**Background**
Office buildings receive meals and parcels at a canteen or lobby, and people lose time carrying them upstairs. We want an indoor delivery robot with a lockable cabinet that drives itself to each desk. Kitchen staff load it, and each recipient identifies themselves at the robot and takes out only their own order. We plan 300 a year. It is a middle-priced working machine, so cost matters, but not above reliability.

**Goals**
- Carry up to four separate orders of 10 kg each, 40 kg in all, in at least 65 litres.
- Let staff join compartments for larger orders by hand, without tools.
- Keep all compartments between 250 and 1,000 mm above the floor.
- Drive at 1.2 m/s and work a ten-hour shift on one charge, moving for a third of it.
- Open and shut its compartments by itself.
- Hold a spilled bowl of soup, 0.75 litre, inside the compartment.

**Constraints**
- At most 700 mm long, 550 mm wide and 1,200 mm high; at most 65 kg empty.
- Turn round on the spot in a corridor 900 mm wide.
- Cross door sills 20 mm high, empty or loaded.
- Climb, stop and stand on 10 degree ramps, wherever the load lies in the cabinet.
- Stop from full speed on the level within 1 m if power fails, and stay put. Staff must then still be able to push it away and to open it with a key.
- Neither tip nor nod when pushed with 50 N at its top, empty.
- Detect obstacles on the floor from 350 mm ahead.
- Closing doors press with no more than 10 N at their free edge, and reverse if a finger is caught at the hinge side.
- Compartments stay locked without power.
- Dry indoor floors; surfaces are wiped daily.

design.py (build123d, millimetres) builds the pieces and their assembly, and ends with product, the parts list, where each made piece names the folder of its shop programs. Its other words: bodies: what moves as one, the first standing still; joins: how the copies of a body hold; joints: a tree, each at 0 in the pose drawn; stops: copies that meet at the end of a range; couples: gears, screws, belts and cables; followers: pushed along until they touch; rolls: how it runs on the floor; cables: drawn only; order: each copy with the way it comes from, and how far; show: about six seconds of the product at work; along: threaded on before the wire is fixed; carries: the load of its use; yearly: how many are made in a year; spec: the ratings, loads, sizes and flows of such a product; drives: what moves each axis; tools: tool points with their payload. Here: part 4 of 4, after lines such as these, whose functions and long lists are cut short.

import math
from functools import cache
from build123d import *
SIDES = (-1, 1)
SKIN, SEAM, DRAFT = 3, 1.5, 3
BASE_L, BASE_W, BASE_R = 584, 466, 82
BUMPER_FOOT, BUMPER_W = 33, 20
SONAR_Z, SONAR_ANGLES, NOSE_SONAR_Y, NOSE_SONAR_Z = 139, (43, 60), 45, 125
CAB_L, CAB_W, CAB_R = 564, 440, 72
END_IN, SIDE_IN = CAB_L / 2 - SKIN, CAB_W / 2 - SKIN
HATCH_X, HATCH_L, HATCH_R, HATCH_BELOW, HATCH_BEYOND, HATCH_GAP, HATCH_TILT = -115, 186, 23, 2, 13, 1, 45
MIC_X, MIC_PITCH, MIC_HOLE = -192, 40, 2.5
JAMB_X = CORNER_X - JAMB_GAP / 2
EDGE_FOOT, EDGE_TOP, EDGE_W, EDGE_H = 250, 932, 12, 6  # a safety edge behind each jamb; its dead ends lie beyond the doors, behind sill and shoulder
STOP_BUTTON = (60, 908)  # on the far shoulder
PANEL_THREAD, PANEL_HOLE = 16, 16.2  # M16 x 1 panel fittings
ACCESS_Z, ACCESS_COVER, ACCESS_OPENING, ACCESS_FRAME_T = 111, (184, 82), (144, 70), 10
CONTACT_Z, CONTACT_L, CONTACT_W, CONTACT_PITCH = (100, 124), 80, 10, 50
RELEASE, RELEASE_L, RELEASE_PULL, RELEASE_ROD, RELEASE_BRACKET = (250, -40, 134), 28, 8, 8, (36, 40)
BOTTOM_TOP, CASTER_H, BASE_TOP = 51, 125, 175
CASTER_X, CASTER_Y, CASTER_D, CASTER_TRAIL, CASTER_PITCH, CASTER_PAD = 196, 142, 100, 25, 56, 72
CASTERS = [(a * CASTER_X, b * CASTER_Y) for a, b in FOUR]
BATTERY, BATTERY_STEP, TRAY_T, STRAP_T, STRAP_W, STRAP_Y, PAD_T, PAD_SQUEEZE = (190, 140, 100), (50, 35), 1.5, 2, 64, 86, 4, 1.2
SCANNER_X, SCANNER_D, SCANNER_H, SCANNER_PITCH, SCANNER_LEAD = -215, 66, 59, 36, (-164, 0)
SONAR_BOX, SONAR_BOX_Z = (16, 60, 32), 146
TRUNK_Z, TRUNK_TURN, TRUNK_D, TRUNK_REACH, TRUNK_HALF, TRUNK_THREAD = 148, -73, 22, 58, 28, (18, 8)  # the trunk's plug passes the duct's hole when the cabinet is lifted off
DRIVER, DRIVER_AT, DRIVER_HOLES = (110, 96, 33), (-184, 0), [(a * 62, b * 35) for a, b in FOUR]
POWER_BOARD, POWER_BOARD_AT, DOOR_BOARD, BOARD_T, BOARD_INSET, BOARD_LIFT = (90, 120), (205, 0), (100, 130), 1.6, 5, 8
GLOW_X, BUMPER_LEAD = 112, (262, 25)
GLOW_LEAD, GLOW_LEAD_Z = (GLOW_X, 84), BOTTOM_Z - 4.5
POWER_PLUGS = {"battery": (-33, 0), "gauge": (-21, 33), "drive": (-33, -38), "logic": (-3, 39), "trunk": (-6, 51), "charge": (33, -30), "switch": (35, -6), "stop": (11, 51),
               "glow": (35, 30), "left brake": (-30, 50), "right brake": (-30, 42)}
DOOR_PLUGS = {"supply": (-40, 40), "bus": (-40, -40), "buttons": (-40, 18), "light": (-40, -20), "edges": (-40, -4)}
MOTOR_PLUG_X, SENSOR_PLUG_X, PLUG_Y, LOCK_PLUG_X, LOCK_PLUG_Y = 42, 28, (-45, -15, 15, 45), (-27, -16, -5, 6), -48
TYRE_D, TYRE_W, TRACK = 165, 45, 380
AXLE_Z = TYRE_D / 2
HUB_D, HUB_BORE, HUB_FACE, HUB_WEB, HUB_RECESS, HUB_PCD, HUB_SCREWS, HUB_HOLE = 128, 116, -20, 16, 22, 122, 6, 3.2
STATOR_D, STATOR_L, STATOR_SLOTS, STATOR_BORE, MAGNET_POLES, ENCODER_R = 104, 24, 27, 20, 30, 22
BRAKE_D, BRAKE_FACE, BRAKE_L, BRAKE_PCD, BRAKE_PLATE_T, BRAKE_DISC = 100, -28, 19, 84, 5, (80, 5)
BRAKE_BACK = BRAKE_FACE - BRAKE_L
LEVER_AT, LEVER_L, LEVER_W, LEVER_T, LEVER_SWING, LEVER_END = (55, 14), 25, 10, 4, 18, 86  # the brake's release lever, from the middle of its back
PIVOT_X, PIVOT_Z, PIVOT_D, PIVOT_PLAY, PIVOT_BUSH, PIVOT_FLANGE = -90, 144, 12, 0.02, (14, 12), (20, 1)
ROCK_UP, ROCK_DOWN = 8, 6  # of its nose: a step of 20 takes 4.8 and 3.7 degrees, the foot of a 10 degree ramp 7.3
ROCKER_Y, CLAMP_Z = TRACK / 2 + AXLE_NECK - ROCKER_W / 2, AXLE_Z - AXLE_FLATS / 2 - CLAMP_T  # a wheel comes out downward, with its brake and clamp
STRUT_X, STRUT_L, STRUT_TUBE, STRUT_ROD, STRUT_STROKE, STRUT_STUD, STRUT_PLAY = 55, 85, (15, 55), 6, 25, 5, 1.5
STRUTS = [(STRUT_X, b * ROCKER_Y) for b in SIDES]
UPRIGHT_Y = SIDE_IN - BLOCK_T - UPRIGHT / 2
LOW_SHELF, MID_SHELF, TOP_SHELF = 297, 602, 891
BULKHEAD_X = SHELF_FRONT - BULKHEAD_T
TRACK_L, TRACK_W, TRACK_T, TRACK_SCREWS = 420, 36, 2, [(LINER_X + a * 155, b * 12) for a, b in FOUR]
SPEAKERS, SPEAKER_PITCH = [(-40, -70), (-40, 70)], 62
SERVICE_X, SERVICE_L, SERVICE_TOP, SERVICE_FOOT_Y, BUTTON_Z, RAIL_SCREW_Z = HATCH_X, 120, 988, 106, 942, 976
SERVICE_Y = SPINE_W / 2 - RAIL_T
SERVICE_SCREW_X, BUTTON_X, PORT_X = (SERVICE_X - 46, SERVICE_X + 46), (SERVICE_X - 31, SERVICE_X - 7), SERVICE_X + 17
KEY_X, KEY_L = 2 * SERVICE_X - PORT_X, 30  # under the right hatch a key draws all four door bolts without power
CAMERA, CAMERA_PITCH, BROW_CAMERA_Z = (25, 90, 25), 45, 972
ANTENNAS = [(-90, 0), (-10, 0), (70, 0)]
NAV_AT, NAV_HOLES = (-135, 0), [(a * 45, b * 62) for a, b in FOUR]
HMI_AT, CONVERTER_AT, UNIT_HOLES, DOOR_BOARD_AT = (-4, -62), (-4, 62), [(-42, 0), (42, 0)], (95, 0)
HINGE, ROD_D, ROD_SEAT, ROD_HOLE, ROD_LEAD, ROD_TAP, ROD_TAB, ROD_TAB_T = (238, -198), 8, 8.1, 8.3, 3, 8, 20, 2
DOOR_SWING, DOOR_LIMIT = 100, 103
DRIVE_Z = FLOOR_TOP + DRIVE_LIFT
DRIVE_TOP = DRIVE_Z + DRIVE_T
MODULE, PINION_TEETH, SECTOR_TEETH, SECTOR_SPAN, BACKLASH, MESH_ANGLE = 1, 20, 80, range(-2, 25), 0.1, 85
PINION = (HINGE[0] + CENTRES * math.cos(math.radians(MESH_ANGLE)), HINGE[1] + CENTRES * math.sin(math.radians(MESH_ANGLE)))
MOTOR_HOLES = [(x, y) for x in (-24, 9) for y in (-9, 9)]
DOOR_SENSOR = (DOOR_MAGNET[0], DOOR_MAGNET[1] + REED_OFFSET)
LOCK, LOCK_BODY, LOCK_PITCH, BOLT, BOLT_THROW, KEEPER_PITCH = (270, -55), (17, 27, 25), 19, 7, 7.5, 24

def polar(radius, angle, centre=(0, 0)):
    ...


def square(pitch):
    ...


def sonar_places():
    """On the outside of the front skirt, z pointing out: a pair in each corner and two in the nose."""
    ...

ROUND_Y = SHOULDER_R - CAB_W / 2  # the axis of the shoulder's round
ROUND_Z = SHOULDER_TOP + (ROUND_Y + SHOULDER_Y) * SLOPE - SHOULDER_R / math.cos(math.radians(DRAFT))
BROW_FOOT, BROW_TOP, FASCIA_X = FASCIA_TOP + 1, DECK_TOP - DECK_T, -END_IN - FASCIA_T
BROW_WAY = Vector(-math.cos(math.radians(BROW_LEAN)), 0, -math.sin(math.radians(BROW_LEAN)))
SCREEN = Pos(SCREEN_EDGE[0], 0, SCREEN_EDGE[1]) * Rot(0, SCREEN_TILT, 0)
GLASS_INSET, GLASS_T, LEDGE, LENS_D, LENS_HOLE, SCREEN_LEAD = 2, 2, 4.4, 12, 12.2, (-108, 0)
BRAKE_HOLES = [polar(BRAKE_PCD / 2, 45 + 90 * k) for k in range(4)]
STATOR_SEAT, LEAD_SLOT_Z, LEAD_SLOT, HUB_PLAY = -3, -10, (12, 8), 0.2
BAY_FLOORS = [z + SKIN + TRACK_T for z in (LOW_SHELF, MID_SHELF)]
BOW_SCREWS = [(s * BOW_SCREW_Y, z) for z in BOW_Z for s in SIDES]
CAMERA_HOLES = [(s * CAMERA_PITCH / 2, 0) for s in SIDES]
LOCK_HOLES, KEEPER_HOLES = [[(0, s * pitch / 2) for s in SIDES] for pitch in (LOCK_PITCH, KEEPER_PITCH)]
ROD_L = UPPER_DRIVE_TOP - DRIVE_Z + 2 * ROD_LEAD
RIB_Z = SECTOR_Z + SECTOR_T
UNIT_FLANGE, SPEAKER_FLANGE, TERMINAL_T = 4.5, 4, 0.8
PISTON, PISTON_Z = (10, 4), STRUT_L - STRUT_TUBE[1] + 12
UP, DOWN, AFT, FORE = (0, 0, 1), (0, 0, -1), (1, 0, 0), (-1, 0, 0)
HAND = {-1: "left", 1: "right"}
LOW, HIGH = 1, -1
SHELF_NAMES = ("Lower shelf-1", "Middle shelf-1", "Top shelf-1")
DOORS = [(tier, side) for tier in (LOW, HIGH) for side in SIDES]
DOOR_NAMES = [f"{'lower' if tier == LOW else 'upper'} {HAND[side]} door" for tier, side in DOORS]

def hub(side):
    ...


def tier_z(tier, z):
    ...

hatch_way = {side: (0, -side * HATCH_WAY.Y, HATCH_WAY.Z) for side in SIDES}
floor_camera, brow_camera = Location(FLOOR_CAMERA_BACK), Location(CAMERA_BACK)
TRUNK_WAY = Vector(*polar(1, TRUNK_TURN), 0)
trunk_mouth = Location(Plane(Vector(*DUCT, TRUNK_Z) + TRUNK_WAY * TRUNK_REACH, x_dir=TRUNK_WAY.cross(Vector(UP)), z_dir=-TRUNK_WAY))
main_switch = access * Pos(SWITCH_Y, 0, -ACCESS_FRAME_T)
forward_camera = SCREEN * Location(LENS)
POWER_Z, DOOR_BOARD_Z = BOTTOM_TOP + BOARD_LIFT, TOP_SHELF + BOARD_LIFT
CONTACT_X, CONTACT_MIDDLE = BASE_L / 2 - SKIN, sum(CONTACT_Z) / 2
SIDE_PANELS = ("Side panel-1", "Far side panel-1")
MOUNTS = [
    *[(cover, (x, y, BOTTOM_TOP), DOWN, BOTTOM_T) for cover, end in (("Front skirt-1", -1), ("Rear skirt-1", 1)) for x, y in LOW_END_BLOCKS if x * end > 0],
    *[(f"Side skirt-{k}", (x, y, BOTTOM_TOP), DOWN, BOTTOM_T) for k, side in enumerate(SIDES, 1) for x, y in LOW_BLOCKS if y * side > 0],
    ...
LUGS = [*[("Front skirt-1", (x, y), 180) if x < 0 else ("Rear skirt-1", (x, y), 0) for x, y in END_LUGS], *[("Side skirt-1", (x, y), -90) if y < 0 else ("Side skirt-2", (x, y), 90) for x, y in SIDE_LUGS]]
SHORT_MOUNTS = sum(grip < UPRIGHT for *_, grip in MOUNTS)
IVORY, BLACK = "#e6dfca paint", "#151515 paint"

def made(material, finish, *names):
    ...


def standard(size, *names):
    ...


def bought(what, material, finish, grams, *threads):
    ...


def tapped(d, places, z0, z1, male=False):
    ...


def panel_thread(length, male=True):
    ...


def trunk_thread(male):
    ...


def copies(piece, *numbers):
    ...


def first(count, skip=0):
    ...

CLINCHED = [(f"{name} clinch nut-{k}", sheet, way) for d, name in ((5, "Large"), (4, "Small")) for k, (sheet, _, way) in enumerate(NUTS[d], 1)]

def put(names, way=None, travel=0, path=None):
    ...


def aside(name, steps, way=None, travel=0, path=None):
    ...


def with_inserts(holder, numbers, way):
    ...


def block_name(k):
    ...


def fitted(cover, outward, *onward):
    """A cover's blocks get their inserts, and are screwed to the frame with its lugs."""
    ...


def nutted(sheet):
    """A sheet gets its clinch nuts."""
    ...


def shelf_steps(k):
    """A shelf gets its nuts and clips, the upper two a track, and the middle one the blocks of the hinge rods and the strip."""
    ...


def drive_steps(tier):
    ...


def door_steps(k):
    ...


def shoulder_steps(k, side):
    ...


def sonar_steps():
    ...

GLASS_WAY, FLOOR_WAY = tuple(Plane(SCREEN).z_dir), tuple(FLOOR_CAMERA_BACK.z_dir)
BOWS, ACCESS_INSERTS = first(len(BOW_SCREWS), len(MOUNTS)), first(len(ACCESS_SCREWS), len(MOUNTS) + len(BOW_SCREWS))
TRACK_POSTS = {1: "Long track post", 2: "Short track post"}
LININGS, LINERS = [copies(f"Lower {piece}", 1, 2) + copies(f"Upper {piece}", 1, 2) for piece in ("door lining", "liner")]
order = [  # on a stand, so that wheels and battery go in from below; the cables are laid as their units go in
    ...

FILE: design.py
    *aside("cabinet frame", [
        put("Floor plate-1"), put(copies("Speaker", 1, 2), UP, 30), put(copies("Speaker screw", first(4)), UP, 40),
        put(copies("Drive spacer", first(4)), UP, 40), *aside("lower drive", drive_steps(LOW), UP, 60), put(copies("Spacer screw", first(4)), DOWN, 50),
        *aside("shelves", [*shelf_steps(1), put(copies("Upright", 1, 3), (0, -1, 0), 40),
                           *aside("lower shelf", shelf_steps(0), (0, 1, 0), 60), *aside("top shelf", shelf_steps(2), (0, 1, 0), 60), put(copies("Shelf screw", first(6)), (0, -1, 0), 40),
                           put(copies("Upright", 2, 4), (0, 1, 0), 40), put(copies("Shelf screw", first(6, 6)), (0, 1, 0), 40)], UP, 80),
        put(copies("Frame screw", first(4, 20)), DOWN, 30), put("Cabinet pan-1", DOWN, 30)], UP, 40),
    put(copies("Post bolt", first(4)), UP, 150), put("Trunk plug-1", tuple(-TRUNK_WAY), 90),
    # Scanner and skirts go on, and come off for service, with the cabinet in place.
    *aside("scanner", [put("Scanner carrier-1"), put("Scanner grommet-1", UP, 20), put("Laser scanner-1", UP, 30), put(copies("Scanner screw", first(4)), DOWN, 30)],
           path=[[0, 0, -SCANNER_H - 3], [-200, 0, 0]]), put(copies("Carrier screw", first(4)), DOWN, 160),
    *fitted("Front skirt-1", FORE), *aside("front skirt", [put("Front skirt-1"), *sonar_steps(), put("Sonar controller-1", AFT, 100)], FORE, 120),
    *fitted("Rear skirt-1", AFT), *aside("rear skirt", [put("Rear skirt-1"), *aside("access frame", with_inserts("Access frame-1", ACCESS_INSERTS, AFT), FORE, 100),
                                                        put("Switch plate-1", FORE, 100), put("Main switch-1", AFT, 40)], AFT, 120),
    *[step for k, side in enumerate(SIDES, 1) for step in (*fitted(f"Side skirt-{k}", (0, side, 0)), put(f"Side skirt-{k}", (0, side, 0), 60))],
    *[step for k, side in enumerate(SIDES, 1) for step in (put(f"Brace-{k}", (0, side, 0), 50), put(copies("Brace screw", first(2, 2 * k - 2)), (0, side, 0), 50))],
    *aside("bulkhead", [put("Bulkhead-1"), *aside("floor camera", [*nutted("Camera shoe-1"), put("Depth camera-1", FLOOR_WAY, 30), put(copies("Camera screw", 1, 2), [-v for v in FLOOR_WAY], 30)], FORE, 60),
                        put(copies("Shoe screw", 1, 2), AFT, 30)], FORE, 100), put(copies("Bulkhead screw", first(6)), FORE, 80),
    put(copies("Drive spacer", first(4, 4)), UP, 60),
    *aside("upper drive", [*drive_steps(HIGH), put("Header-1", AFT, 40), *aside("screen bracket", nutted("Screen bracket-1"), UP, 60), put(copies("Bracket screw", 5, 6), UP, 100)], UP, 60),
    put(copies("Spacer screw", first(4, 4)), DOWN, 50),
    *[step for k in first(3) for step in aside(f"bow {k}", with_inserts(f"Front bow-{k}", BOWS[2 * k - 2:2 * k], AFT), FORE, 80)],
    put(copies("Cover screw", first(len(BOW_SCREWS), SHORT_MOUNTS)), AFT, 30), put("Front shell-1", FORE, 120),
    *aside("fascia", [put("Fascia-1"), put("Camera window-1", FORE, 20), put("Light strip-1", AFT, 30)], FORE, 40),
    *[step for k, (panel, side) in enumerate(zip(SIDE_PANELS, SIDES), 1)
      for step in (*fitted(panel, (0, side, 0)), *aside(f"{HAND[side]} side panel", [put(panel), put(f"Safety edge-{k}", (0, -side, 0), 20)], (0, side, 0), 60))],
    put("Sill-1", AFT, 120), put("Mid strip-1", AFT, 120),  # the sill passes outside the safety edges' lower ends
    *[put(name, path=[[5, 0, 0], [0, 0, SKIN + 0.5], [0, -30 * side, 0], [550, 0, 0]]) for name, side in zip(LINERS, 2 * SIDES)],
    put(copies("Divider track", 1, 2), AFT, 550), put(copies("Track screw", first(8)), UP, 30), put(copies("Bay tray", first(4)), path=[[0, 0, 30], [550, 0, 0]]),
    *[step for k in (1, 2) for step in aside(f"divider {k}", [put(f"Divider-{k}"), put(f"Divider flange-{k}", AFT, 20)], AFT, 550)],
    *[step for k in first(4) for step in door_steps(k)],
    *[step for k in (1, 2) for step in aside(f"rod {k}", [put(f"Hinge rod-{k}"), put(f"Rod tab-{k}", UP, 20), put(f"Tab screw-{k}", UP, 20)], UP, ROD_L + 100)], put(copies("Tab screw", 3, 4), UP, 100),
    *shoulder_steps(1, -1), *shoulder_steps(2, 1),
    put(["Navigation computer-1", "Display computer-1", "Converter-1"], UP, 130), put(copies("Unit screw", first(8)), UP, 130),
    put(copies("Board standoff", first(4, 4)), UP, 130), put("Door board-1", UP, 130), put(copies("Board screw", first(4, 4)), UP, 130),
    *aside("service panel", [*nutted("Service bracket-1"), put([*copies("Service button", 1, 2), "Service port-1"], (0, -1, 0), 30),
                             put(copies("Panel nut", first(3)), (0, 1, 0), 40)], path=[[0, 6, 0], [0, 0, 130]]),
    *aside("right bracket", [*nutted("Service bracket-2"), put("Key release-1", (0, 1, 0), 40), put("Panel nut-5", (0, -1, 0), 40)], path=[[0, -6, 0], [0, 0, 130]]),
    put(copies("Bracket screw", first(4)), UP, 130),
    *aside("screen housing", [put("Screen housing-1"), put("Forward camera-1", tuple(Plane(forward_camera).z_dir), 30)], GLASS_WAY, 80),
    put(copies("Screen screw", 1, 2), GLASS_WAY, 60), put("Screen grommet-1", GLASS_WAY, 60), put("Touch screen-1", GLASS_WAY, 30),
    *aside("deck", [put("Deck-1"), put(copies("Deck rail", 1, 2), DOWN, 30), put([*copies("Antenna", first(3)), "Microphone bar-1"], DOWN, 50), put("Screen neck-1", UP, 30),
                    *aside("brow camera", [put("Camera bracket-1"), put("Depth camera-2", tuple(BROW_WAY), 50), put(copies("Camera screw", 3, 4), tuple(-BROW_WAY), 60)], DOWN, 60),
                    put("Brow-1", DOWN, 80)], FORE, 520),
    put(copies("Rail screw", 1, 2), (0, -1, 0), 120), put(copies("Rail screw", 3, 4), (0, 1, 0), 120),
    *[step for k, side in enumerate(SIDES, 1) for step in aside(f"{HAND[side]} hatch", [put(f"Hatch-{k}"), put(copies("Hatch magnet", first(2, 2 * k + 2)), [-v for v in hatch_way[side]], 30)], hatch_way[side], 40)],
    *aside("battery", [put("Battery tray-1"), put("Battery-1", UP, 40), put("Battery pad-1", UP, 30)], DOWN, 170), put(copies("Tray screw", first(4)), DOWN, 60),
    # The battery is plugged in through the access opening, which is shut last.
    *aside("access cover", [put("Access cover-1"), put("Contact carrier-1", FORE, 20), put(copies("Charging bar", 1, 2), AFT, 20), put(copies("Contact screw", first(4)), FORE, 20),
                            put(copies("Ring terminal", 1, 2), FORE, 20), put(copies("Terminal screw", 1, 2), FORE, 20)], AFT, 40), put(copies("Access screw", first(4)), AFT, 30),
]

bodies, joints, joins = {"frame": []}, [], []
for k, side in enumerate(SIDES, 1):
    rocker, wheel, slides = f"{HAND[side]} rocker", f"{HAND[side]} wheel", copies("Pivot bush", first(2, 2 * k - 2))
    strut, lever = f"{HAND[side]} strut", f"{HAND[side]} brake lever"
    one = lambda *pieces: [f"{piece}-{k}" for piece in pieces]
    bodies[rocker] = [*one("Rocker", "Caster arm", "Caster head", "Axle clamp", "Axle", "Wheel stator", "Encoder head", "Inboard bearing inner", "Outboard bearing inner", "Wheel brake", "Brake plate"), *slides,
                      *[c for piece in ("Clamp screw", "Arm screw", "Caster screw", "Brake screw") for c in copies(piece, first(4, 4 * k - 4))], *copies("Ear screw", 2 * k - 1, 2 * k)]
    bodies[strut], bodies[lever] = one("Strut tube"), one("Brake lever")
    bodies[wheel] = [*one("Hub", "Hub cover", "Wheel rotor", "Tyre", "Encoder ring", "Inboard bearing outer", "Outboard bearing outer", "Brake disc"), *copies("Hub screw", first(HUB_SCREWS, HUB_SCREWS * (k - 1)))]
    joints += [{"name": rocker, "type": "hinge", "on": "frame", "moves": rocker, "at": [PIVOT_X, side * ROCKER_Y, PIVOT_Z], "axis": [0, 1, 0], "range": [-ROCK_DOWN, ROCK_UP]},
               {"name": wheel, "type": "hinge", "on": rocker, "moves": wheel, "at": [0, side * TRACK / 2, AXLE_Z], "axis": [0, -1, 0]},
               {"name": strut, "type": "slide", "on": "frame", "moves": strut, "at": [*STRUTS[k - 1], BOTTOM_TOP + PISTON_Z], "axis": DOWN, "range": [0, STRUT_STROKE], "holds_by": one("Strut tube", "Strut rod")},
               {"name": lever, "type": "hinge", "on": rocker, "moves": lever, "at": [LEVER_AT[0], side * (TRACK / 2 + BRAKE_BACK + LEVER_AT[1]), AXLE_Z], "axis": [0, 0, -side], "range": [0, LEVER_SWING]}]
    joins += [[bush, f"Rocker-{k}", "press"] for bush in slides] + [[pin, f"Pivot block-{k}", "press"] for pin in copies("Pivot dowel", 2 * k - 1, 2 * k)]
    joins += [[*one("Encoder head", "Wheel stator"), "glue"], [*one("Wheel stator", "Axle"), "press"]]
    joins += [[*one("Inboard bearing outer", "Hub cover"), "press"], [*one("Outboard bearing outer", "Hub"), "press"]] + [[*one(piece, "Hub"), "glue"] for piece in ("Wheel rotor", "Tyre", "Encoder ring")]
bodies["brake release"] = ["Release handle-1"]
joints.append({"name": "brake release", "type": "slide", "on": "frame", "moves": "brake release", "at": RELEASE, "axis": AFT, "range": [0, RELEASE_PULL], "holds_by": ["Release handle-1", "Release bush-1"]})
for k, (x, y) in enumerate(CASTERS, 1):
    bodies[f"caster fork {k}"], bodies[f"caster wheel {k}"] = [f"Caster fork-{k}"], [f"Caster wheel-{k}"]
    joints += [{"name": f"caster swivel {k}", "type": "hinge", "on": f"{HAND[SIDES[k - 1]]} rocker" if x < 0 else "frame", "moves": f"caster fork {k}", "at": [x, y, CASTER_H - 12], "axis": UP},
               {"name": f"caster wheel {k}", "type": "hinge", "on": f"caster fork {k}", "moves": f"caster wheel {k}", "at": [x + CASTER_TRAIL, y, CASTER_D / 2], "axis": [0, -1, 0]}]
for k, ((tier, side), name) in enumerate(zip(DOORS, DOOR_NAMES), 1):
    skin, pair = f"{name.capitalize()}-1", (2 * k - 1, 2 * k)
    bodies[name] = [skin, LININGS[k - 1], f"Door grip-{k}", f"Sector-{k}", f"Keeper-{k}", f"Door magnet-{k}", *[c for piece in ("Door rib", "Hinge bush", "Sector screw", "Keeper screw") for c in copies(piece, *pair)]]
    bodies[f"{name} pinion"] = [f"Door motor shaft-{k}", f"Pinion hub-{k}", f"Tolerance ring-{k}", f"Pinion-{k}", f"Pinion set screw-{k}"]
    bodies[f"{name} lock"] = [f"Lock bolt-{k}"]
    joins += [[f"Tolerance ring-{k}", f"{piece}-{k}", "press"] for piece in ("Pinion hub", "Pinion")]  # it slips under overload
    joints += [{"name": name, "type": "hinge", "on": "frame", "moves": name, "at": [HINGE[0], -side * HINGE[1], tier_z(tier, RIB_Z)], "axis": [0, 0, side], "range": [0, DOOR_LIMIT], "after": {f"{name} lock": BOLT_THROW}},
               {"name": f"{name} lock", "type": "slide", "on": "frame", "moves": f"{name} lock", "at": [LOCK[0], -side * LOCK[1], tier_z(tier, DRIVE_Z)], "axis": [0, 0, -tier], "range": [0, BOLT_THROW]},
               {"name": f"{name} pinion", "type": "hinge", "on": "frame", "moves": f"{name} pinion", "at": [PINION[0], -side * PINION[1], tier_z(tier, DRIVE_Z)], "axis": [0, 0, side]}]
    plate = f"{'Lower' if tier == LOW else 'Upper'} drive plate-1"
    joins += [[piece, skin, "glue"] for piece in (*copies("Door rib", *pair), LININGS[k - 1], f"Door grip-{k}")] + [[f"Hinge bush-{n}", f"Door rib-{n}", "press"] for n in pair]
    joins += [[f"Hinge bush-{pair[0]}", f"Sector-{k}", "press"], [f"Door magnet-{k}", f"Door rib-{pair[0]}", "glue"], [f"Door sensor-{k}", plate, "glue"], [f"Door stop-{k}", plate, "press"]]
for k, (tier, z) in enumerate(zip(("lower", "upper"), BAY_FLOORS), 1):
    bodies[f"{tier} divider"] = [f"Divider-{k}", f"Divider flange-{k}"]
    joins.append([f"Divider flange-{k}", f"Divider-{k}", "glue"])
    joints.append({"name": f"{tier} divider", "type": "slide", "on": "frame", "moves": f"{tier} divider", "at": [0, 0, z], "axis": AFT, "range": [0, TRACK_L + 100], "comes_out": True,
                   "after": {f"{tier} {hand} door{part}": at for part, at in ((" lock", BOLT_THROW), ("", DOOR_SWING)) for hand in HAND.values()}})
for k, side in enumerate(SIDES, 1):
    hatch = f"{HAND[side]} hatch"
    bodies[hatch] = [f"Hatch-{k}", *copies("Hatch magnet", first(2, 2 * k + 2))]
    joints.append({"name": hatch, "type": "slide", "on": "frame", "moves": hatch, "at": [HATCH_X, -side * ROUND_Y, ROUND_Z], "axis": hatch_way[side], "range": [0, 150], "loose": True,
                   "holds_by": copies("Hatch magnet", 2 * k + 4, 2 * k)})  # a pair of magnets at each end holds it
# Inserts are melted in; tape and elastic bonds are drawn without thickness; grommets hold by their barb
# Screws that go into metal alone get medium thread lock, and the wheel bearings' outer rings retaining compound
joins += [
    *[[block_name(k), m[0], "glue"] for k, m in enumerate(MOUNTS, 1)], *[[f"Insert-{k}", block_name(k), "press"] for k in first(len(MOUNTS))],
    *[[f"Skirt lug-{k}", lug[0], "glue"] for k, lug in enumerate(LUGS, 1)], *[[f"Safety edge-{k}", panel, "glue"] for k, panel in enumerate(SIDE_PANELS, 1)],
    *[[f"Insert-{k}", f"Front bow-{n // 2 + 1}", "press"] for n, k in enumerate(BOWS)], *[[f"Insert-{k}", "Access frame-1", "press"] for k in ACCESS_INSERTS],
    *[[bow, cover, "glue"] for bow in copies("Front bow", first(3)) for cover in ("Front shell-1", "Fascia-1")],
    *[[f"Buffer-{k}", "Base plate-1", "press"] for k in first(4)], *[[f"Bay tray-{k}", name, "rests"] for k, name in enumerate(LINERS, 1)],
    *[[f"Sonar bezel-{k}", other, "glue"] for k in first(6) for other in ("Front skirt-1", f"Ultrasonic sensor-{k}")],
    *[[part, "Bottom plate-1", "glue"] for part in copies("Bumper", 1, 2) + copies("Underglow strip", 1, 2)],  # foam tape
    *[[part, "Deck-1", "glue"] for part in ("Brow-1", "Camera bracket-1", "Microphone bar-1", "Screen neck-1", *copies("Deck rail", 1, 2), *copies("Antenna", first(3)))],
    *[[part, "Fascia-1", "glue"] for part in ("Camera window-1", "Light strip-1")], *[[part, "Screen housing-1", "glue"] for part in ("Touch screen-1", "Forward camera-1")],
    *[[f"Stop pin-{k}", f"Rod block-{k}", "press"] for k in (1, 2)], *[[post, SHELF_NAMES[k], "press"] for k, piece in TRACK_POSTS.items() for post in copies(piece, first(4))],
    *[join for k in first(4) for join in ([f"Hatch rib-{k}", f"{'Left' if k < 3 else 'Right'} shoulder-1", "glue"], [f"Hatch magnet-{k}", f"Hatch rib-{k}", "glue"],
                                          [f"Hatch magnet-{k + 4}", f"Hatch-{(k + 1) // 2}", "glue"])],
    *[[nut, sheet, "press"] for nut, sheet, _ in CLINCHED], *[[f"Cable clip-{k}", SHELF_NAMES[(k - 1) // 2], "glue"] for k in first(6)],
    ["Battery pad-1", "Battery-1", "glue"], ["Sonar controller-1", "Front skirt-1", "glue"], ["Trunk socket-1", "Base plate-1", "glue"], ["Contact carrier-1", "Access cover-1", "glue"],
    ["Access frame-1", "Rear skirt-1", "glue"], ["Switch plate-1", "Access frame-1", "glue"], ["Main switch-1", "Switch plate-1", "snap"],
    ["Cabinet pan-1", "Floor plate-1", "glue"],  # foam tape
    *[[part, "Bottom plate-1", "snap"] for part in copies("Bottom grommet", first(4))], ["Scanner grommet-1", "Scanner carrier-1", "snap"], ["Screen grommet-1", "Screen bracket-1", "snap"],
]


def lead(d, *points, finish="black rubber", moving=None, bend=3.4):
    """A cable along straight runs, with corners of bend diameters' radius; moving = (body, n) hangs its last n points on that body."""
    points = [Vector(p) for p in points]
    ways = [(b - a).normalized() for a, b in zip(points, points[1:])]
    owner = lambda k: moving[0] if moving and k >= len(points) - moving[1] else "frame"
    stops = [(0, points[0], ways[0])]
    for k in range(1, len(points) - 1):
        cut = max(bend * d * math.tan(math.radians(ways[k - 1].get_angle(ways[k]) / 2)), d)
        stops += [(k, points[k] - ways[k - 1] * cut, ways[k - 1]), (k, points[k] + ways[k] * cut, ways[k])]
    stops.append((len(points) - 1, points[-1], ways[-1]))
    return {"d": d, "finish": finish, "through": [[owner(k), [round(v, 2) for v in p], [round(v, 3) for v in way]] for k, p, way in stops]}


def plug(centre, z, place, *heights):
    """A board's socket, and the points above it."""
    return [(centre[0] + place[0], centre[1] + place[1], h) for h in (z + BOARD_T + 1, *heights)]


def power_plug(name, height, across=0):
    """The board is turned round, so that its fuses and heavy plugs face the access cover."""
    return plug(POWER_BOARD_AT, POWER_Z, (-POWER_PLUGS[name][0], across - POWER_PLUGS[name][1]), height)


def driver_port(y, height, x=-140):
    """The sockets stand at the driver's rear end, out of the scanner's way."""
    return [(x, y, height), (x, y, BOTTOM_TOP + DRIVER[2] - 4)]


def door_plug(place, height):
    return plug(DOOR_BOARD_AT, DOOR_BOARD_Z, DOOR_PLUGS.get(place, place), height)


def trunk(d, pin, back, below, top, *above, finish):
    """A cable from the base to the trunk's socket, and its mate from the plug up the duct and the right side wall."""
    at = lambda z: (trunk_mouth * Pos(*pin, z)).position
    foot = at(TRUNK_REACH + back)
    return [lead(d, *below, at(-TRUNK_HALF - 26), at(-TRUNK_HALF), finish=finish), lead(d, at(TRUNK_HALF), foot, (foot.X, foot.Y, top), *above, finish=finish)]


NAV_REAR, NAV_FRONT, STEP_X = NAV_AT[0] + 60, NAV_AT[0] - 60, BATTERY[0] / 2 - BATTERY_STEP[0]
MOTOR_END, SONAR_BOX_X, BUMPER_IN = PINION[0] - 74, SKIN - BASE_L / 2 + SONAR_BOX[0], BASE_L / 2 - BUMPER_W
LANE, JACKET_END = 80, LEAD_SLOT_Z - 14  # cables run along the base between the battery and the pivot blocks


def nav_port(y):
    return [(-40, y, 931), (NAV_REAR, y, 931)]


def screen_point(z):
    return (SCREEN * Pos(*SCREEN_LEAD, z)).position


def sonar_lead(k, place):
    back, bend = (place * Pos(0, 0, -24)).position, (place * Pos(0, 0, -34)).position
    side, x = math.copysign(1, back.Y), SONAR_BOX_X - 5 - 5 * (k % 2)
    way = [(bend.X, side * 12, SONAR_Z), (SONAR_BOX_X, side * 12, SONAR_Z)] if k > 3 else [(x, side * 140, SONAR_Z), (x, side * SONAR_BOX[1] / 2, SONAR_Z)]
    return lead(2.5, back, bend, *way, finish="grey plastic")


def wheel_leads(side):
    """The motor's cable loses its jacket inside the axle, and its cores leave by the slot. The brake has a lead of its own."""
    rocker, brake_y = f"{HAND[side]} rocker", side * (TRACK / 2 + BRAKE_BACK + 5)
    outlet = polar(BRAKE_D / 2, 30, (0, AXLE_Z))
    inside = lambda d, *points: lead(d, *[(hub(side) * Pos(*p)).position for p in points], moving=(rocker, len(points)))
    return [lead(7.5, *reversed(driver_port(side * 38, 120)), (-105, side * LANE, 120), (0, side * LANE, AXLE_Z), (0, side * (TRACK / 2 + JACKET_END), AXLE_Z), moving=(rocker, 2)),
            *[inside(2.2, (-1, y, JACKET_END), (-1, y, LEAD_SLOT_Z + 2), (29, y, LEAD_SLOT_Z + 2)) for y in (-2.4, 0, 2.4)],
            inside(2, (2, 0, JACKET_END), (2, 0, LEAD_SLOT_Z - 2), (ENCODER_R, 0, LEAD_SLOT_Z - 2), (ENCODER_R, 0, 3)),
            lead(3, *power_plug(f"{HAND[side]} brake", 118), (150, side * 66, 118), (74, side * 84, 118), (74, brake_y, outlet[1]), (outlet[0], brake_y, outlet[1]), moving=(rocker, 2))]


def release_cable(side):
    """A Bowden cable from the release handle to a brake's lever: its sheath, and the wire in it."""
    (x, y, z), tip, back = RELEASE, LEVER_AT[0] + LEVER_L, TRACK / 2 + BRAKE_BACK
    sheath = lead(4, (x - RELEASE_L, y, z + 2.5 * side), (165, y, z + 2.5 * side), (tip, side * 84, 140), (tip, side * 108, AXLE_Z), (tip, side * back, AXLE_Z), moving=(f"{HAND[side]} rocker", 3), bend=8)
    start, *run = sheath["through"]
    eye = [f"{HAND[side]} brake lever", [tip, side * (back + LEVER_AT[1] - LEVER_T / 2), AXLE_Z], [0, side, 0]]
    return [sheath, {"d": 1.2, "finish": "stainless steel", "through": [["brake release", *start[1:]], *run, eye]}]

def lock_lead(k, tier, side):
    socket, y, face = (LOCK_PLUG_X[k], LOCK_PLUG_Y), -side * LOCK[1], LOCK[0] - LOCK_BODY[0] / 2
    if tier == HIGH:
        return lead(2.5, *door_plug(socket, 940), (150, side * 94, 940), (face - 10, side * 94, 940), (face - 10, y, 940), (face, y, 940))
    return lead(2.5, *door_plug(socket, 929), (116, side * UPRIGHT_Y, 929), (116, side * UPRIGHT_Y, 252), (108, side * 90, 252), (150, y, 255), (face, y, 255))


def lock_cable(tier, side):
    """A Bowden cable from the key release to a lock's bolt."""
    x, z, y, face = KEY_X + 2 * side, BUTTON_Z + 4 - 2 * tier, -side * LOCK[1], LOCK[0] - LOCK_BODY[0] / 2
    key = [(x, SERVICE_Y - KEY_L, z), (x, 72 + 2 * side, z)]
    if tier == HIGH:
        return lead(2.5, *key, (130, side * 97, 945), (face - 22, side * 97, 945), (face - 22, y, 945), (face, y, 945), bend=8)
    return lead(2.5, *key, (60, side * 120, z), (119, side * (UPRIGHT_Y + 7), z), (119, side * (UPRIGHT_Y + 7), 260), (119, side * 90, 260), (160, y, 262), (face, y, 262), bend=8)


def door_leads(tier, side):
    y, motor_y, z = PLUG_Y[(0 if tier == LOW else 1) if side < 0 else (3 if tier == LOW else 2)], -side * PINION[1], tier_z(tier, DRIVE_Z - 12.5)
    sensor = [(175, -side * DOOR_SENSOR[1], tier_z(tier, DRIVE_TOP + 3)), (DOOR_SENSOR[0] - 6, -side * DOOR_SENSOR[1], tier_z(tier, DRIVE_TOP + 3))]
    if tier == HIGH:
        return [lead(4, *door_plug((MOTOR_PLUG_X, y), z), (150, motor_y, z), (MOTOR_END, motor_y, z)),
                lead(2.5, *door_plug((SENSOR_PLUG_X, y), sensor[0][2]), (140, side * 24, sensor[0][2]), *sensor, finish="grey plastic")]
    return [lead(4, *door_plug((MOTOR_PLUG_X, y), 922), (130, side * UPRIGHT_Y, 922), (130, side * UPRIGHT_Y, 257), (130, motor_y, 257), (152, motor_y, z), (MOTOR_END, motor_y, z)),
            lead(2.5, *door_plug((SENSOR_PLUG_X, y), 915), (122, side * UPRIGHT_Y, 915), (122, side * UPRIGHT_Y, 257), (115, side * 100, 257), (140, sensor[0][1], sensor[0][2]), sensor[1], finish="grey plastic")]


# Rails
#   Pack, 25.2 V, 30 Ah, 30 A peak, with a fuse of its own -> power board: 25 A fuse, surge clamp. The dock's bars charge it with 5 A through a diode and a fuse.
#   24 V cabinet rail, 7.5 A fuse, through the main switch: underglow strips, the servo driver's logic; by the trunk to the converter and the door board's controller and light.
#   24 V safe rail, from the cabinet rail through one contact of the stop button: the four door motors and locks, and through the servo driver's brake output both wheel brakes.
#   24 V drive rail, 20 A peak: relay on the power board -> servo driver -> each hub motor (3 x 1.5 mm2, Hall sensors and encoder in one cable through the axle).
#     The stop button's other contact precharges the driver through 100 ohm and, 1 s later, closes the relay. The driver reads both contacts and its own rail, and refuses to start if the relay has stuck.
#     The stop button, the main switch or a flat pack so take the power off all six motors. The power board then opens the brakes' return against a clamp of 33 V, so that they fall in at once;
#     The second service button lifts the brakes, so that it can be pushed. Without power the release handle does; its switch tells the driver, which then refuses to start.
#   12 V, 5 A from the converter: both computers. The navigation computer feeds scanner, sonar controller and cameras; the display computer feeds screen, speakers and microphones.
#   Door board: a bridge limited to 0.4 A for each door motor, a switch for each lock and the light strip, inputs for encoders, shut sensors, both safety edges, the first service button and the safe rail.
#   Signals: CAN from the navigation computer to the servo driver, which reads both bumpers and the dock's bars, and on to the pack's gauge; RS485 to the sonar controller; a serial line to the door board.
#   On both boards each kind of lead has a plug of its own series or pin count (JST PH, XH, VH; XT30, XT60), so that leads which fit the same socket have the same pin-out.
#   All five cables between base and cabinet part at the trunk's plug, behind the right side skirt.
cables = [
    lead(8, *power_plug("battery", 130), (STEP_X, 0, 130), finish="red plastic"),
    lead(3, *power_plug("gauge", 124), (150, -20, 124), (STEP_X, -20, 124), finish="grey plastic"),
    lead(8, *power_plug("drive", 138), (110, LANE, 138), (-110, LANE, 138), *driver_port(22, 138), finish="red plastic"),
    lead(5, *power_plug("logic", 124), (110, -LANE, 132), (-110, -LANE, 138), *driver_port(-24, 138), finish="grey plastic"),
    *[cable for side in SIDES for cable in wheel_leads(side) + release_cable(side)],
    lead(2.5, (RELEASE[0] - 18, RELEASE[1], RELEASE[2] + PANEL_THREAD / 2), (RELEASE[0] - 18, RELEASE[1], 160), (100, -8, 160), *driver_port(-4, 160)),
    *[lead(3, *power_plug("charge", z + 8, dy), (215, 58, z + 8), (250, 58, z), (256, -7, z), (CONTACT_X - TERMINAL_T, -7, z), finish=colour)
      for dy, z, colour in zip((-2.5, 2.5), CONTACT_Z, ("black rubber", "red plastic"))],
    lead(3, *power_plug("switch", ACCESS_Z), *[(main_switch * Pos(0, 0, z)).position for z in (-31, -17)]),
    lead(2.5, *power_plug("glow", 112), (*GLOW_LEAD, 112), (*GLOW_LEAD, GLOW_LEAD_Z), (GLOW_X, 75, GLOW_LEAD_Z)),
    lead(2.5, *power_plug("glow", 147), (110, -GLOW_LEAD[1], 147), (-GLOW_X, -GLOW_LEAD[1], 147), (-GLOW_X, -GLOW_LEAD[1], GLOW_LEAD_Z), (-GLOW_X, -75, GLOW_LEAD_Z)),
    lead(2.5, (-BUMPER_IN, -BUMPER_LEAD[1], 40), (-BUMPER_LEAD[0], -BUMPER_LEAD[1], 40), (-BUMPER_LEAD[0], -BUMPER_LEAD[1], 96), *driver_port(-BUMPER_LEAD[1], 96, x=-230)),
    lead(2.5, (BUMPER_IN, BUMPER_LEAD[1], 40), (*BUMPER_LEAD, 40), (*BUMPER_LEAD, 160), (100, 0, 160), *driver_port(2, 160)),
    *[sonar_lead(k, place) for k, place in enumerate(sonar_places())],
    *trunk(6, (-4, 4), -4, power_plug("trunk", 148), 958, (15, 80, 958), (15, 80, TOP_SHELF + 32), finish="red plastic"),
    *trunk(4, (-6, -3), 2.5, power_plug("stop", 153), 945, (STOP_BUTTON[0], 160, 945), (STOP_BUTTON[0], 160, STOP_BUTTON[1]), (STOP_BUTTON[0], CAB_W / 2 - 34, STOP_BUTTON[1]), finish="yellow plastic"),
    *trunk(5, (5, 4), -2.5, [(SCANNER_X + SCANNER_D / 2, 0, 188), (*SCANNER_LEAD, 188), (*SCANNER_LEAD, 148), (-112, LANE, 150), (90, LANE, 152)], 948, (20, 40, 948), *nav_port(40), finish="blue plastic"),
    *trunk(4, (5, -2), 3.5, [*reversed(driver_port(10, 146)), (-120, LANE + 7, 146), (90, LANE + 7, 146)], 940, (10, 48, 940), *nav_port(48), finish="grey plastic"),
    *trunk(4, (-1, -6), 6, [(SONAR_BOX_X, 20, 157), (-200, 20, 157), (-130, LANE + 7, 157), (40, LANE + 7, 157)], 955, (28, 32, 955), *nav_port(32), finish="grey plastic"),
    lead(4, *door_plug("supply", 942), (15, 55, 942), (15, 55, TOP_SHELF + 32), finish="red plastic"),
    lead(4, (-20, 62, TOP_SHELF + 32), (-20, 62, 945), (-20, 22, 945), (-50, 22, 931), (NAV_REAR, 22, 931), finish="red plastic"),
    lead(4, (0, CONVERTER_AT[1] - 37, 908), (0, HMI_AT[1] + 48, 908), finish="red plastic"),
    lead(5, (HMI_AT[0] - 35, -35, 910), (NAV_REAR, -35, 910), finish="blue plastic"),
    lead(3, *door_plug("bus", 931), *nav_port(-40), finish="grey plastic"),
    *[cable for door in DOORS for cable in door_leads(*door)], *[lock_lead(k, *door) for k, door in enumerate(DOORS)], *[lock_cable(*door) for door in DOORS],
    *[lead(2.5, *door_plug((DOOR_PLUGS["edges"][0], DOOR_PLUGS["edges"][1] + 2 * side), 936), (110, side * 120, 936), (172, side * 207, EDGE_TOP - 3),
           (JAMB_X - EDGE_W, side * (SIDE_IN - EDGE_H / 2), EDGE_TOP - 3), finish="grey plastic") for side in SIDES],
    *[lead(2.5, *door_plug("buttons", 950 + 4 * k), (x, -70 - 6 * k, 950 + 4 * k), (x, -95, BUTTON_Z), (x, 19 - SERVICE_Y, BUTTON_Z)) for k, x in enumerate(BUTTON_X)],
    lead(4, (PORT_X, 18 - SERVICE_Y, BUTTON_Z), (PORT_X, -95, BUTTON_Z), (PORT_X, -70, 925), (PORT_X, -55, 925)),
    lead(3, *door_plug("light", 940), (-60, -66, 940), (-245, -66, 912), (-245, -66, 680), (-250, 0, 680), (6 - END_IN, 0, 680)),
    lead(4, *[(floor_camera * Pos(y, 0, CAMERA[0] / 2)).position for y in (CAMERA[1] / 2, 66)], (BULKHEAD_X - 13, 66, 870), (BULKHEAD_X - 13, 66, 915), (-225, 30, 915), (NAV_FRONT, 30, 915)),
    lead(4, brow_camera.position, (brow_camera * Pos(0, 0, -26)).position, (-228, 0, 922), (NAV_FRONT, 0, 922)),
    lead(4, screen_point(-GLASS_T - 5), screen_point(-56), (60, -30, 962), (10, -70, 950), (10, -70, TOP_SHELF + 28)),
    lead(2.5, (forward_camera * Pos(0, 0, -12)).position, (forward_camera * Pos(0, 0, -24)).position, screen_point(-18) + Vector(0, 5, 0), screen_point(-52) + Vector(0, 5, 0), (40, 5, 960), *nav_port(5)),
    lead(3, (SPEAKERS[0][0], SPEAKERS[0][1] + 15, 265), (SPEAKERS[1][0], SPEAKERS[1][1] - 15, 265)),
    lead(3, (SPEAKERS[0][0], SPEAKERS[0][1] - 15, 265), (-35, -150, 257), (-25, -UPRIGHT_Y, 257), (-25, -UPRIGHT_Y, 910), (-25, HMI_AT[1] - 48, 910)),
    lead(2.5, (MIC_X, -30, BROW_TOP - 2), (MIC_X, -30, 970), (-10, -40, 950), (-10, -40, TOP_SHELF + 28)),
    *[lead(1.5, (x, 12 * k - 12, BROW_TOP - 1), (x, 12 * k - 12, 975), (-120, 12 * k - 12, 965), (-120, 12 * k - 12, TOP_SHELF + 46)) for k, (x, _) in enumerate(ANTENNAS)],
]

LOCKS = [f"{name} lock" for name in DOOR_NAMES]
HUB_MOTOR = "frameless hub motor 24 V 200 W, 27 slots, 15 pole pairs, with Hall sensors"
ENCODER = "magnetic ring encoder, 1024 lines"
CASTER = "swivel caster, 100 mm polyurethane wheel, ball race, 60 kg"
BRAKE = "spring-applied brake 24 V 14 W, 12 N m, for a square hub of 30, with a release lever for a Bowden cable"
STRUT = "gas strut 15 x 6, 25 stroke, 60 N, oil-damped inward with 150 N at 0.1 m/s, with M5 stud and plastic nose"
PULL = "latching pull handle for two Bowden cables, M16 x 1, 8 stroke, with a signal switch"
SOLENOID = "solenoid bolt 24 V 5 W, square-ended, spring-closed, 7.5 stroke, holds 500 N, with an eye for a release cable"
GEARMOTOR = "worm gear motor 24 V 5 W, 200:1, 30 rpm, 0.45 N m, self-locking, with Hall encoder and suppression capacitors"
product = {
    "name": "Indoor delivery robot with cabinet",
    "yearly": 300,
    "pieces": {
        **made("ABS", IVORY, "Front skirt", "Rear skirt", "Side skirt", "Base cover", "Cabinet pan", "Front shell", "Side panel", "Far side panel", "Sill", "Header", "Left shoulder", "Right shoulder", "Hatch",
               "Deck rail", "Access cover", *[name.capitalize() for name in DOOR_NAMES]),
        **made("ABS", BLACK, "Mid strip", "Deck", "Screen neck"),
        **made("ABS", "#151515 plastic", "Brow", "Screen housing", "Door grip"),
        **made("ABS", "#e6dfca plastic", "Sonar bezel"),
        **made("ABS", "light grey plastic", "Panel block", "Panel pilot", "Skirt lug", "Front bow", "Door rib", "Lower liner", "Upper liner", "Divider", "Contact carrier", "Hatch rib", "Camera bracket",
               "Access frame", "Switch plate", "Bay tray", "Divider flange", "Lower door lining", "Upper door lining"),
        **made("acrylic", "#101012 plastic", "Fascia", "Camera window"),
        **made("acetal (POM)", "white plastic", "Hinge bush", "Rod block"),
        **made("acetal (POM)", "black plastic", "Cable duct"),
        **made("mild steel S235", "zinc steel", "Bottom plate", "Caster plate", "Caster arm", "Axle clamp", "Brake plate", "Lower drive plate", "Upper drive plate", "Sector", "Keeper"),
        **made("steel DC01", "zinc steel", "Battery tray", "Battery strap", "Rod tab"),
        **made("aluminium 5052-H32", "aluminium", "Base plate", "Floor plate", "Lower shelf", "Middle shelf", "Top shelf", "Bulkhead", "Brace", "Service bracket", "Screen bracket", "Camera shoe",
               "Scanner carrier", "Release bracket"),
        **made("aluminium 6061-T6", "aluminium", "Front column", "Rear column", "Column foot", "Gap post", "Drive spacer", "Rocker", "Pivot block", "Hub", "Hub cover"),
        **made("aluminium 6063-T6", "aluminium", "Upright", "Divider track"),
        **made("alloy steel 42CrMo4", "blackened steel", "Axle"),
        **made("stainless steel 303", "stainless steel", "Pivot pin", "Hinge rod", "Pinion hub"),
        **made("brass C360", "brass", "Pinion"),
        **made("brass C260", "nickel", "Charging bar"),
        **made("FR4", "green plastic", "Power board", "Door board"),
        **standard("ISO4762 M6x100", "Column bolt"), **standard("ISO4762 M6x90", "Post bolt"), **standard("ISO7380 M6x16", "Frame screw"), **standard("ISO7380 M6x20", "Arm screw"),
        **standard("ISO4762 M5x20", "Clamp screw"), **standard("ISO7380 M5x40", "Spacer screw", "Ear screw"), **standard("ISO7380 M5x25", "Shelf screw"),
        **standard("ISO7380 M5x8", "Tray screw", "Bulkhead screw"), **standard("ISO7380 M5x10", "Caster screw", "Brace screw"), **standard("ISO4026 M5x8", "Pivot set screw"),
        **standard("CLINCH M5", "Large clinch nut"), **standard("CLINCH M4", "Small clinch nut"), **standard("STANDOFF M4x25", "Long track post"), **standard("STANDOFF M4x10", "Short track post"),
        **standard("ISO2338 5x12", "Pivot dowel"), **standard("ISO2338 8x50", "Stop pin"), **standard("ISO10642 M4x12", "Brake screw"), **standard("ISO10642 M4x16", "Block screw"),
        **standard("ISO7380 M4x6", "Tab screw"), **standard("ISO7380 M4x8", "Speaker screw", "Bracket screw", "Screen screw", "Driver screw", "Shoe screw"),
        **standard("ISO7380 M4x10", "Track screw", "Unit screw", "Carrier screw", "Release screw"), **standard("ISO7380 M4x20", "Lug screw"),
        **standard("ISO7380 M4x12", "Cover screw", "Pillar screw", "Rail screw"), **standard("ISO7380 M4x30", "Panel screw"),
        **standard("ISO7380 M3x6", "Board screw", "Strap screw", "Terminal screw"), **standard("ISO7380 M3x8", "Scanner screw", "Contact screw", "Camera screw"),
        **standard("ISO7380 M3x10", "Hub screw"), **standard("ISO7380 M3x16", "Sector screw", "Keeper screw"),
        **standard("ISO10642 M3x8", "Motor screw", "Lock screw"), **standard("ISO4026 M3x4", "Pinion set screw"), **standard("INSERT M4x8", "Insert"),
        **standard("MAGNET 6x3", "Hatch magnet", "Door magnet"), **standard("SWITCH rocker", "Main switch"),
        **standard("BEARING 6003", "Inboard bearing inner", "Inboard bearing outer"), **standard("BEARING 6001", "Outboard bearing inner", "Outboard bearing outer"),
        "Wheel stator": bought(HUB_MOTOR, "steel", "copper", 850), "Wheel rotor": bought(HUB_MOTOR, "steel", "dark grey paint", 340),
        "Encoder ring": bought(ENCODER, "steel", "black plastic", 8), "Encoder head": bought(ENCODER, "plastic", "green plastic", 3),
        "Tyre": bought("solid rubber tyre 165 x 45", "rubber", "black rubber", 400),
        "Wheel brake": bought(BRAKE, "steel", "zinc steel", 780, *tapped(4, BRAKE_HOLES, 0, 9)), "Brake disc": bought(BRAKE, "phenolic laminate", "dark grey plastic", 40),
        "Brake lever": bought(BRAKE, "steel", "zinc steel", 10),
        "Strut rod": bought(STRUT, "steel", "chrome", 14, *tapped(5, [(0, 0)], 0, -STRUT_STUD, True)), "Strut tube": bought(STRUT, "steel", "black paint", 35),
        "Release bush": bought(PULL, "brass", "nickel", 35, panel_thread(14)), "Release handle": bought(PULL, "steel", "red plastic", 25),
        "Key release": bought("key-operated release for four Bowden cables, M16 x 1", "brass", "nickel", 45, panel_thread(14)),
        "Safety edge": bought("self-adhesive miniature safety edge 12 x 6, 682 long, live to within 12 of its ends, normally closed", "rubber", "black rubber", 42),
        "Trunk socket": bought("circular socket, 24 poles of 5 A, keyed, M18 x 1, on a self-adhesive saddle", "plastic", "black plastic", 22, trunk_thread(False)),
        "Trunk plug": bought("circular plug, 24 poles of 5 A, keyed, with a locking ring M18 x 1", "plastic", "black plastic", 18, trunk_thread(True)),
        "Buffer": bought("push-in rubber buffer 20 x 6", "rubber", "black rubber", 2),
        "Pivot bush": bought("flanged plain bush 12 x 14 x 12, self-lubricating", "plastic", "dark grey plastic", 1),
        "Bottom grommet": bought("rubber grommet, 14 hole, 3 panel", "rubber", "black rubber", 1),
        "Scanner grommet": bought("rubber grommet, 20 hole, 4 panel", "rubber", "black rubber", 2),
        "Screen grommet": bought("rubber grommet, 18 hole, 6 panel", "rubber", "black rubber", 2),
        "Caster head": bought(CASTER, "steel", "zinc steel", 170), "Caster fork": bought(CASTER, "steel", "zinc steel", 170), "Caster wheel": bought(CASTER, "polyurethane", "dark grey rubber", 160),
        "Battery": bought("Li-ion battery pack 25.2 V 30 Ah with fuse, protection board, thermistor and gauge on CAN", "plastic", "blue plastic", 4200),
        "Battery pad": bought("self-adhesive foam pad 74 x 120 x 4", "foam", "black rubber", 4),
        "Servo driver": bought("two-channel hub servo driver 24 V, 15 A a channel and 30 A at peak, CAN, with logic supply and brake output", "aluminium", "black paint", 430, *tapped(4, DRIVER_HOLES, 0, UNIT_FLANGE)),
        "Laser scanner": bought("360 degree laser scanner 12 V 3 W, 25 m", "plastic", "black plastic", 200, *tapped(3, square(SCANNER_PITCH), 0, 6)),
        "Ultrasonic sensor": bought("ultrasonic sensor 40 kHz, 14 mm", "plastic", "black plastic", 8),
        "Sonar controller": bought("six-channel ultrasonic controller 12 V 1 W, RS485", "plastic", "black plastic", 35),
        "Bumper": bought("foam safety bumper with switch strip, made to contour", "foam", "black rubber", 150),
        "Underglow strip": bought("LED bar 24 V 2 W, blue, 150 long", "plastic", "#2a5cff plastic", 12),
        "Light strip": bought("LED light bar 24 V 4 W with opal diffuser, 330 long", "plastic", "#7a3cf0 plastic", 60),
        "Depth camera": bought("USB depth camera 5 V 2 W, 90 x 25 x 25", "aluminium", "dark grey paint", 72, *tapped(3, CAMERA_HOLES, 0, 7)),
        "Forward camera": bought("USB camera module 5 V 0.5 W, 12 mm barrel", "plastic", "dark grey plastic", 6),
        "Touch screen": bought("10.1 inch touch display 12 V 5 W, 1280 x 800, with cover glass", "glass", "#0b0d12 plastic", 520),
        "Navigation computer": bought("fanless computer 12 V 15 W with inertial unit, CAN, Wi-Fi and 4G", "aluminium", "dark grey paint", 850),
        "Display computer": bought("fanless Android computer 12 V 5 W with audio amplifier", "aluminium", "dark grey paint", 240),
        "Converter": bought("DC converter 24 V to 12 V, 5 A", "aluminium", "aluminium", 270),
        "Antenna": bought("self-adhesive antenna 90 x 14", "plastic", "black plastic", 3),
        "Microphone bar": bought("self-adhesive USB array of four microphones 5 V 0.2 W, 140 x 12", "plastic", "green plastic", 8),
        "Speaker": bought("loudspeaker 50 mm, 4 ohm 3 W", "plastic", "black plastic", 70),
        "Emergency stop button": bought("emergency stop button, M16 x 1, latching, two normally closed contacts of 3 A", "plastic", "red plastic", 25, panel_thread(14)),
        "Service button": bought("push button, M16 x 1, momentary", "brass", "nickel", 14, panel_thread(14)),
        "Panel nut": bought("panel nut M16 x 1", "brass", "nickel", 3, panel_thread(4, False)),
        "Service port": bought("USB-C panel socket, M16 x 1", "plastic", "black plastic", 8, panel_thread(14)),
        "Door motor": bought(GEARMOTOR, "steel", "zinc steel", 165, *tapped(3, MOTOR_HOLES, 0, -7)), "Door motor shaft": bought(GEARMOTOR, "steel", "stainless steel", 10),
        "Door lock": bought(SOLENOID, "steel", "zinc steel", 45, *tapped(3, LOCK_HOLES, 0, -7)), "Lock bolt": bought(SOLENOID, "steel", "stainless steel", 8),
        "Tolerance ring": bought("tolerance ring 10 x 11 x 7, torque limiter for 0.15 N m", "steel", "stainless steel", 1),
        "Cable clip": bought("self-adhesive cable clip 42 x 22, with latch", "plastic", "white plastic", 3),
        "Ring terminal": bought("crimped ring terminal M3", "copper", "nickel", 0.4),
        "Access screw": bought("knurled thumb screw M4 x 10, head 14 x 7", "steel", "zinc steel", 9, *tapped(4, [(0, 0)], 0, -10, True)),
        "Door sensor": bought("self-adhesive reed sensor 20 x 12 x 6", "plastic", "black plastic", 3),
        "Door stop": bought("push-in rubber buffer 10 x 16", "rubber", "black rubber", 2),
        "Board standoff": bought("hexagon standoff M3 x 8, male and female", "brass", "brass", 2, *tapped(3, [(0, 0)], BOARD_LIFT, 2), *tapped(3, [(0, 0)], 0, -4, True)),
        "Cover pillar": bought("hexagon standoff M4 x 30, male and female", "steel", "zinc steel", 9, *tapped(4, [(0, 0)], 30, 18), *tapped(4, [(0, 0)], 0, -6, True)),
    },
    "bodies": bodies,
    "joins": joins,
    "joints": joints,
    "stops": [*[{"joint": f"{HAND[side]} rocker", "at": at, "between": [f"Rocker-{k}", f"Buffer-{2 * k + n}"]} for k, side in enumerate(SIDES, 1) for at, n in ((ROCK_UP, -1), (-ROCK_DOWN, 0))],
              *[{"joint": name, "at": 0, "between": [f"Door rib-{2 * k - 1}", f"Door stop-{k}"]} for k, name in enumerate(DOOR_NAMES, 1)],
              *[{"joint": name, "at": DOOR_LIMIT, "between": [f"Door rib-{2 * k}", f"Stop pin-{2 - k % 2}"]} for k, name in enumerate(DOOR_NAMES, 1)],
              *[{"joint": f"{tier} divider", "at": 0, "between": [f"Divider-{k}", "Bulkhead-1"]} for k, tier in enumerate(("lower", "upper"), 1)]],
    "couples": [*[{"follows": f"{name} pinion", "drive": name, "ratio": -SECTOR_TEETH / PINION_TEETH, "between": [f"Pinion-{k}", f"Sector-{k}"]} for k, name in enumerate(DOOR_NAMES, 1)],
                *[{"follows": f"{hand} brake lever", "drive": "brake release", "ratio": LEVER_SWING / RELEASE_PULL, "cable": True} for hand in HAND.values()]],
    "followers": [{"joint": f"{HAND[side]} strut", "between": [f"Strut tube-{k}", f"Rocker-{k}"], "toward": -1} for k, side in enumerate(SIDES, 1)],
    # A 10 degree ramp asks 7.6 N m of each wheel with the full load, which the motors give for minutes. A door's peak is that of its tolerance ring.
    "drives": [*[{"joint": f"{HAND[side]} wheel", "by": [f"Wheel stator-{k}", f"Wheel rotor-{k}"], "rated": 6, "peak": 18, "speed": 834, "brake": True} for k, side in enumerate(SIDES, 1)],
               *[{"joint": name, "by": [f"Door motor-{k}", f"Door motor shaft-{k}"], "rated": 0.5, "peak": 0.6, "speed": 45, "brake": False} for k, name in enumerate(DOOR_NAMES, 1)],
               *[{"joint": name, "by": [f"Door lock-{k}", f"Lock bolt-{k}"], "rated": 2, "peak": 5, "speed": 100, "brake": False} for k, name in enumerate(LOCKS, 1)]],
    "rolls": {"along": FORE, "wheels": [*[[f"{HAND[side]} wheel", f"Tyre-{k}"] for k, side in enumerate(SIDES, 1)], *[[f"caster wheel {k}", f"Caster wheel-{k}"] for k in first(4)]]},
    "tools": [{"on": name, "at": [0, -90, z + SKIN], "payload_kg": 20} for name, z in (("Lower liner-1", LOW_SHELF), ("Upper liner-1", MID_SHELF))],
    "carries": [{"on": halves, "newtons": 200} for halves in (LINERS[:2], LINERS[2:])],
    "cables": cables,
    "order": order,
    "show": [{"light": True, "seconds": 0.3}, {"move": {"roll": 600}, "seconds": 1.8}, {"move": {name: BOLT_THROW for name in LOCKS}, "seconds": 0.2},
             {"move": {name: DOOR_SWING for name in DOOR_NAMES[2:]}, "seconds": 1.2}, {"move": {name: DOOR_SWING for name in DOOR_NAMES[:2]}, "seconds": 1.2},
             {"move": {"upper divider": 250}, "seconds": 0.7}, {"move": {"upper divider": 0}, "seconds": 0.7},
             {"move": {name: 0 for name in DOOR_NAMES}, "seconds": 1.2}, {"move": {name: 0 for name in LOCKS}, "seconds": 0.2}, {"move": {"roll": 0}, "seconds": 1.5}],
    # Ten hours take 670 of the pack's 756 Wh.
    "spec": {"size": [614, 467, 1075], "grams": 55000, "volts": 24, "watts": 67, "run_hours": 10},
}
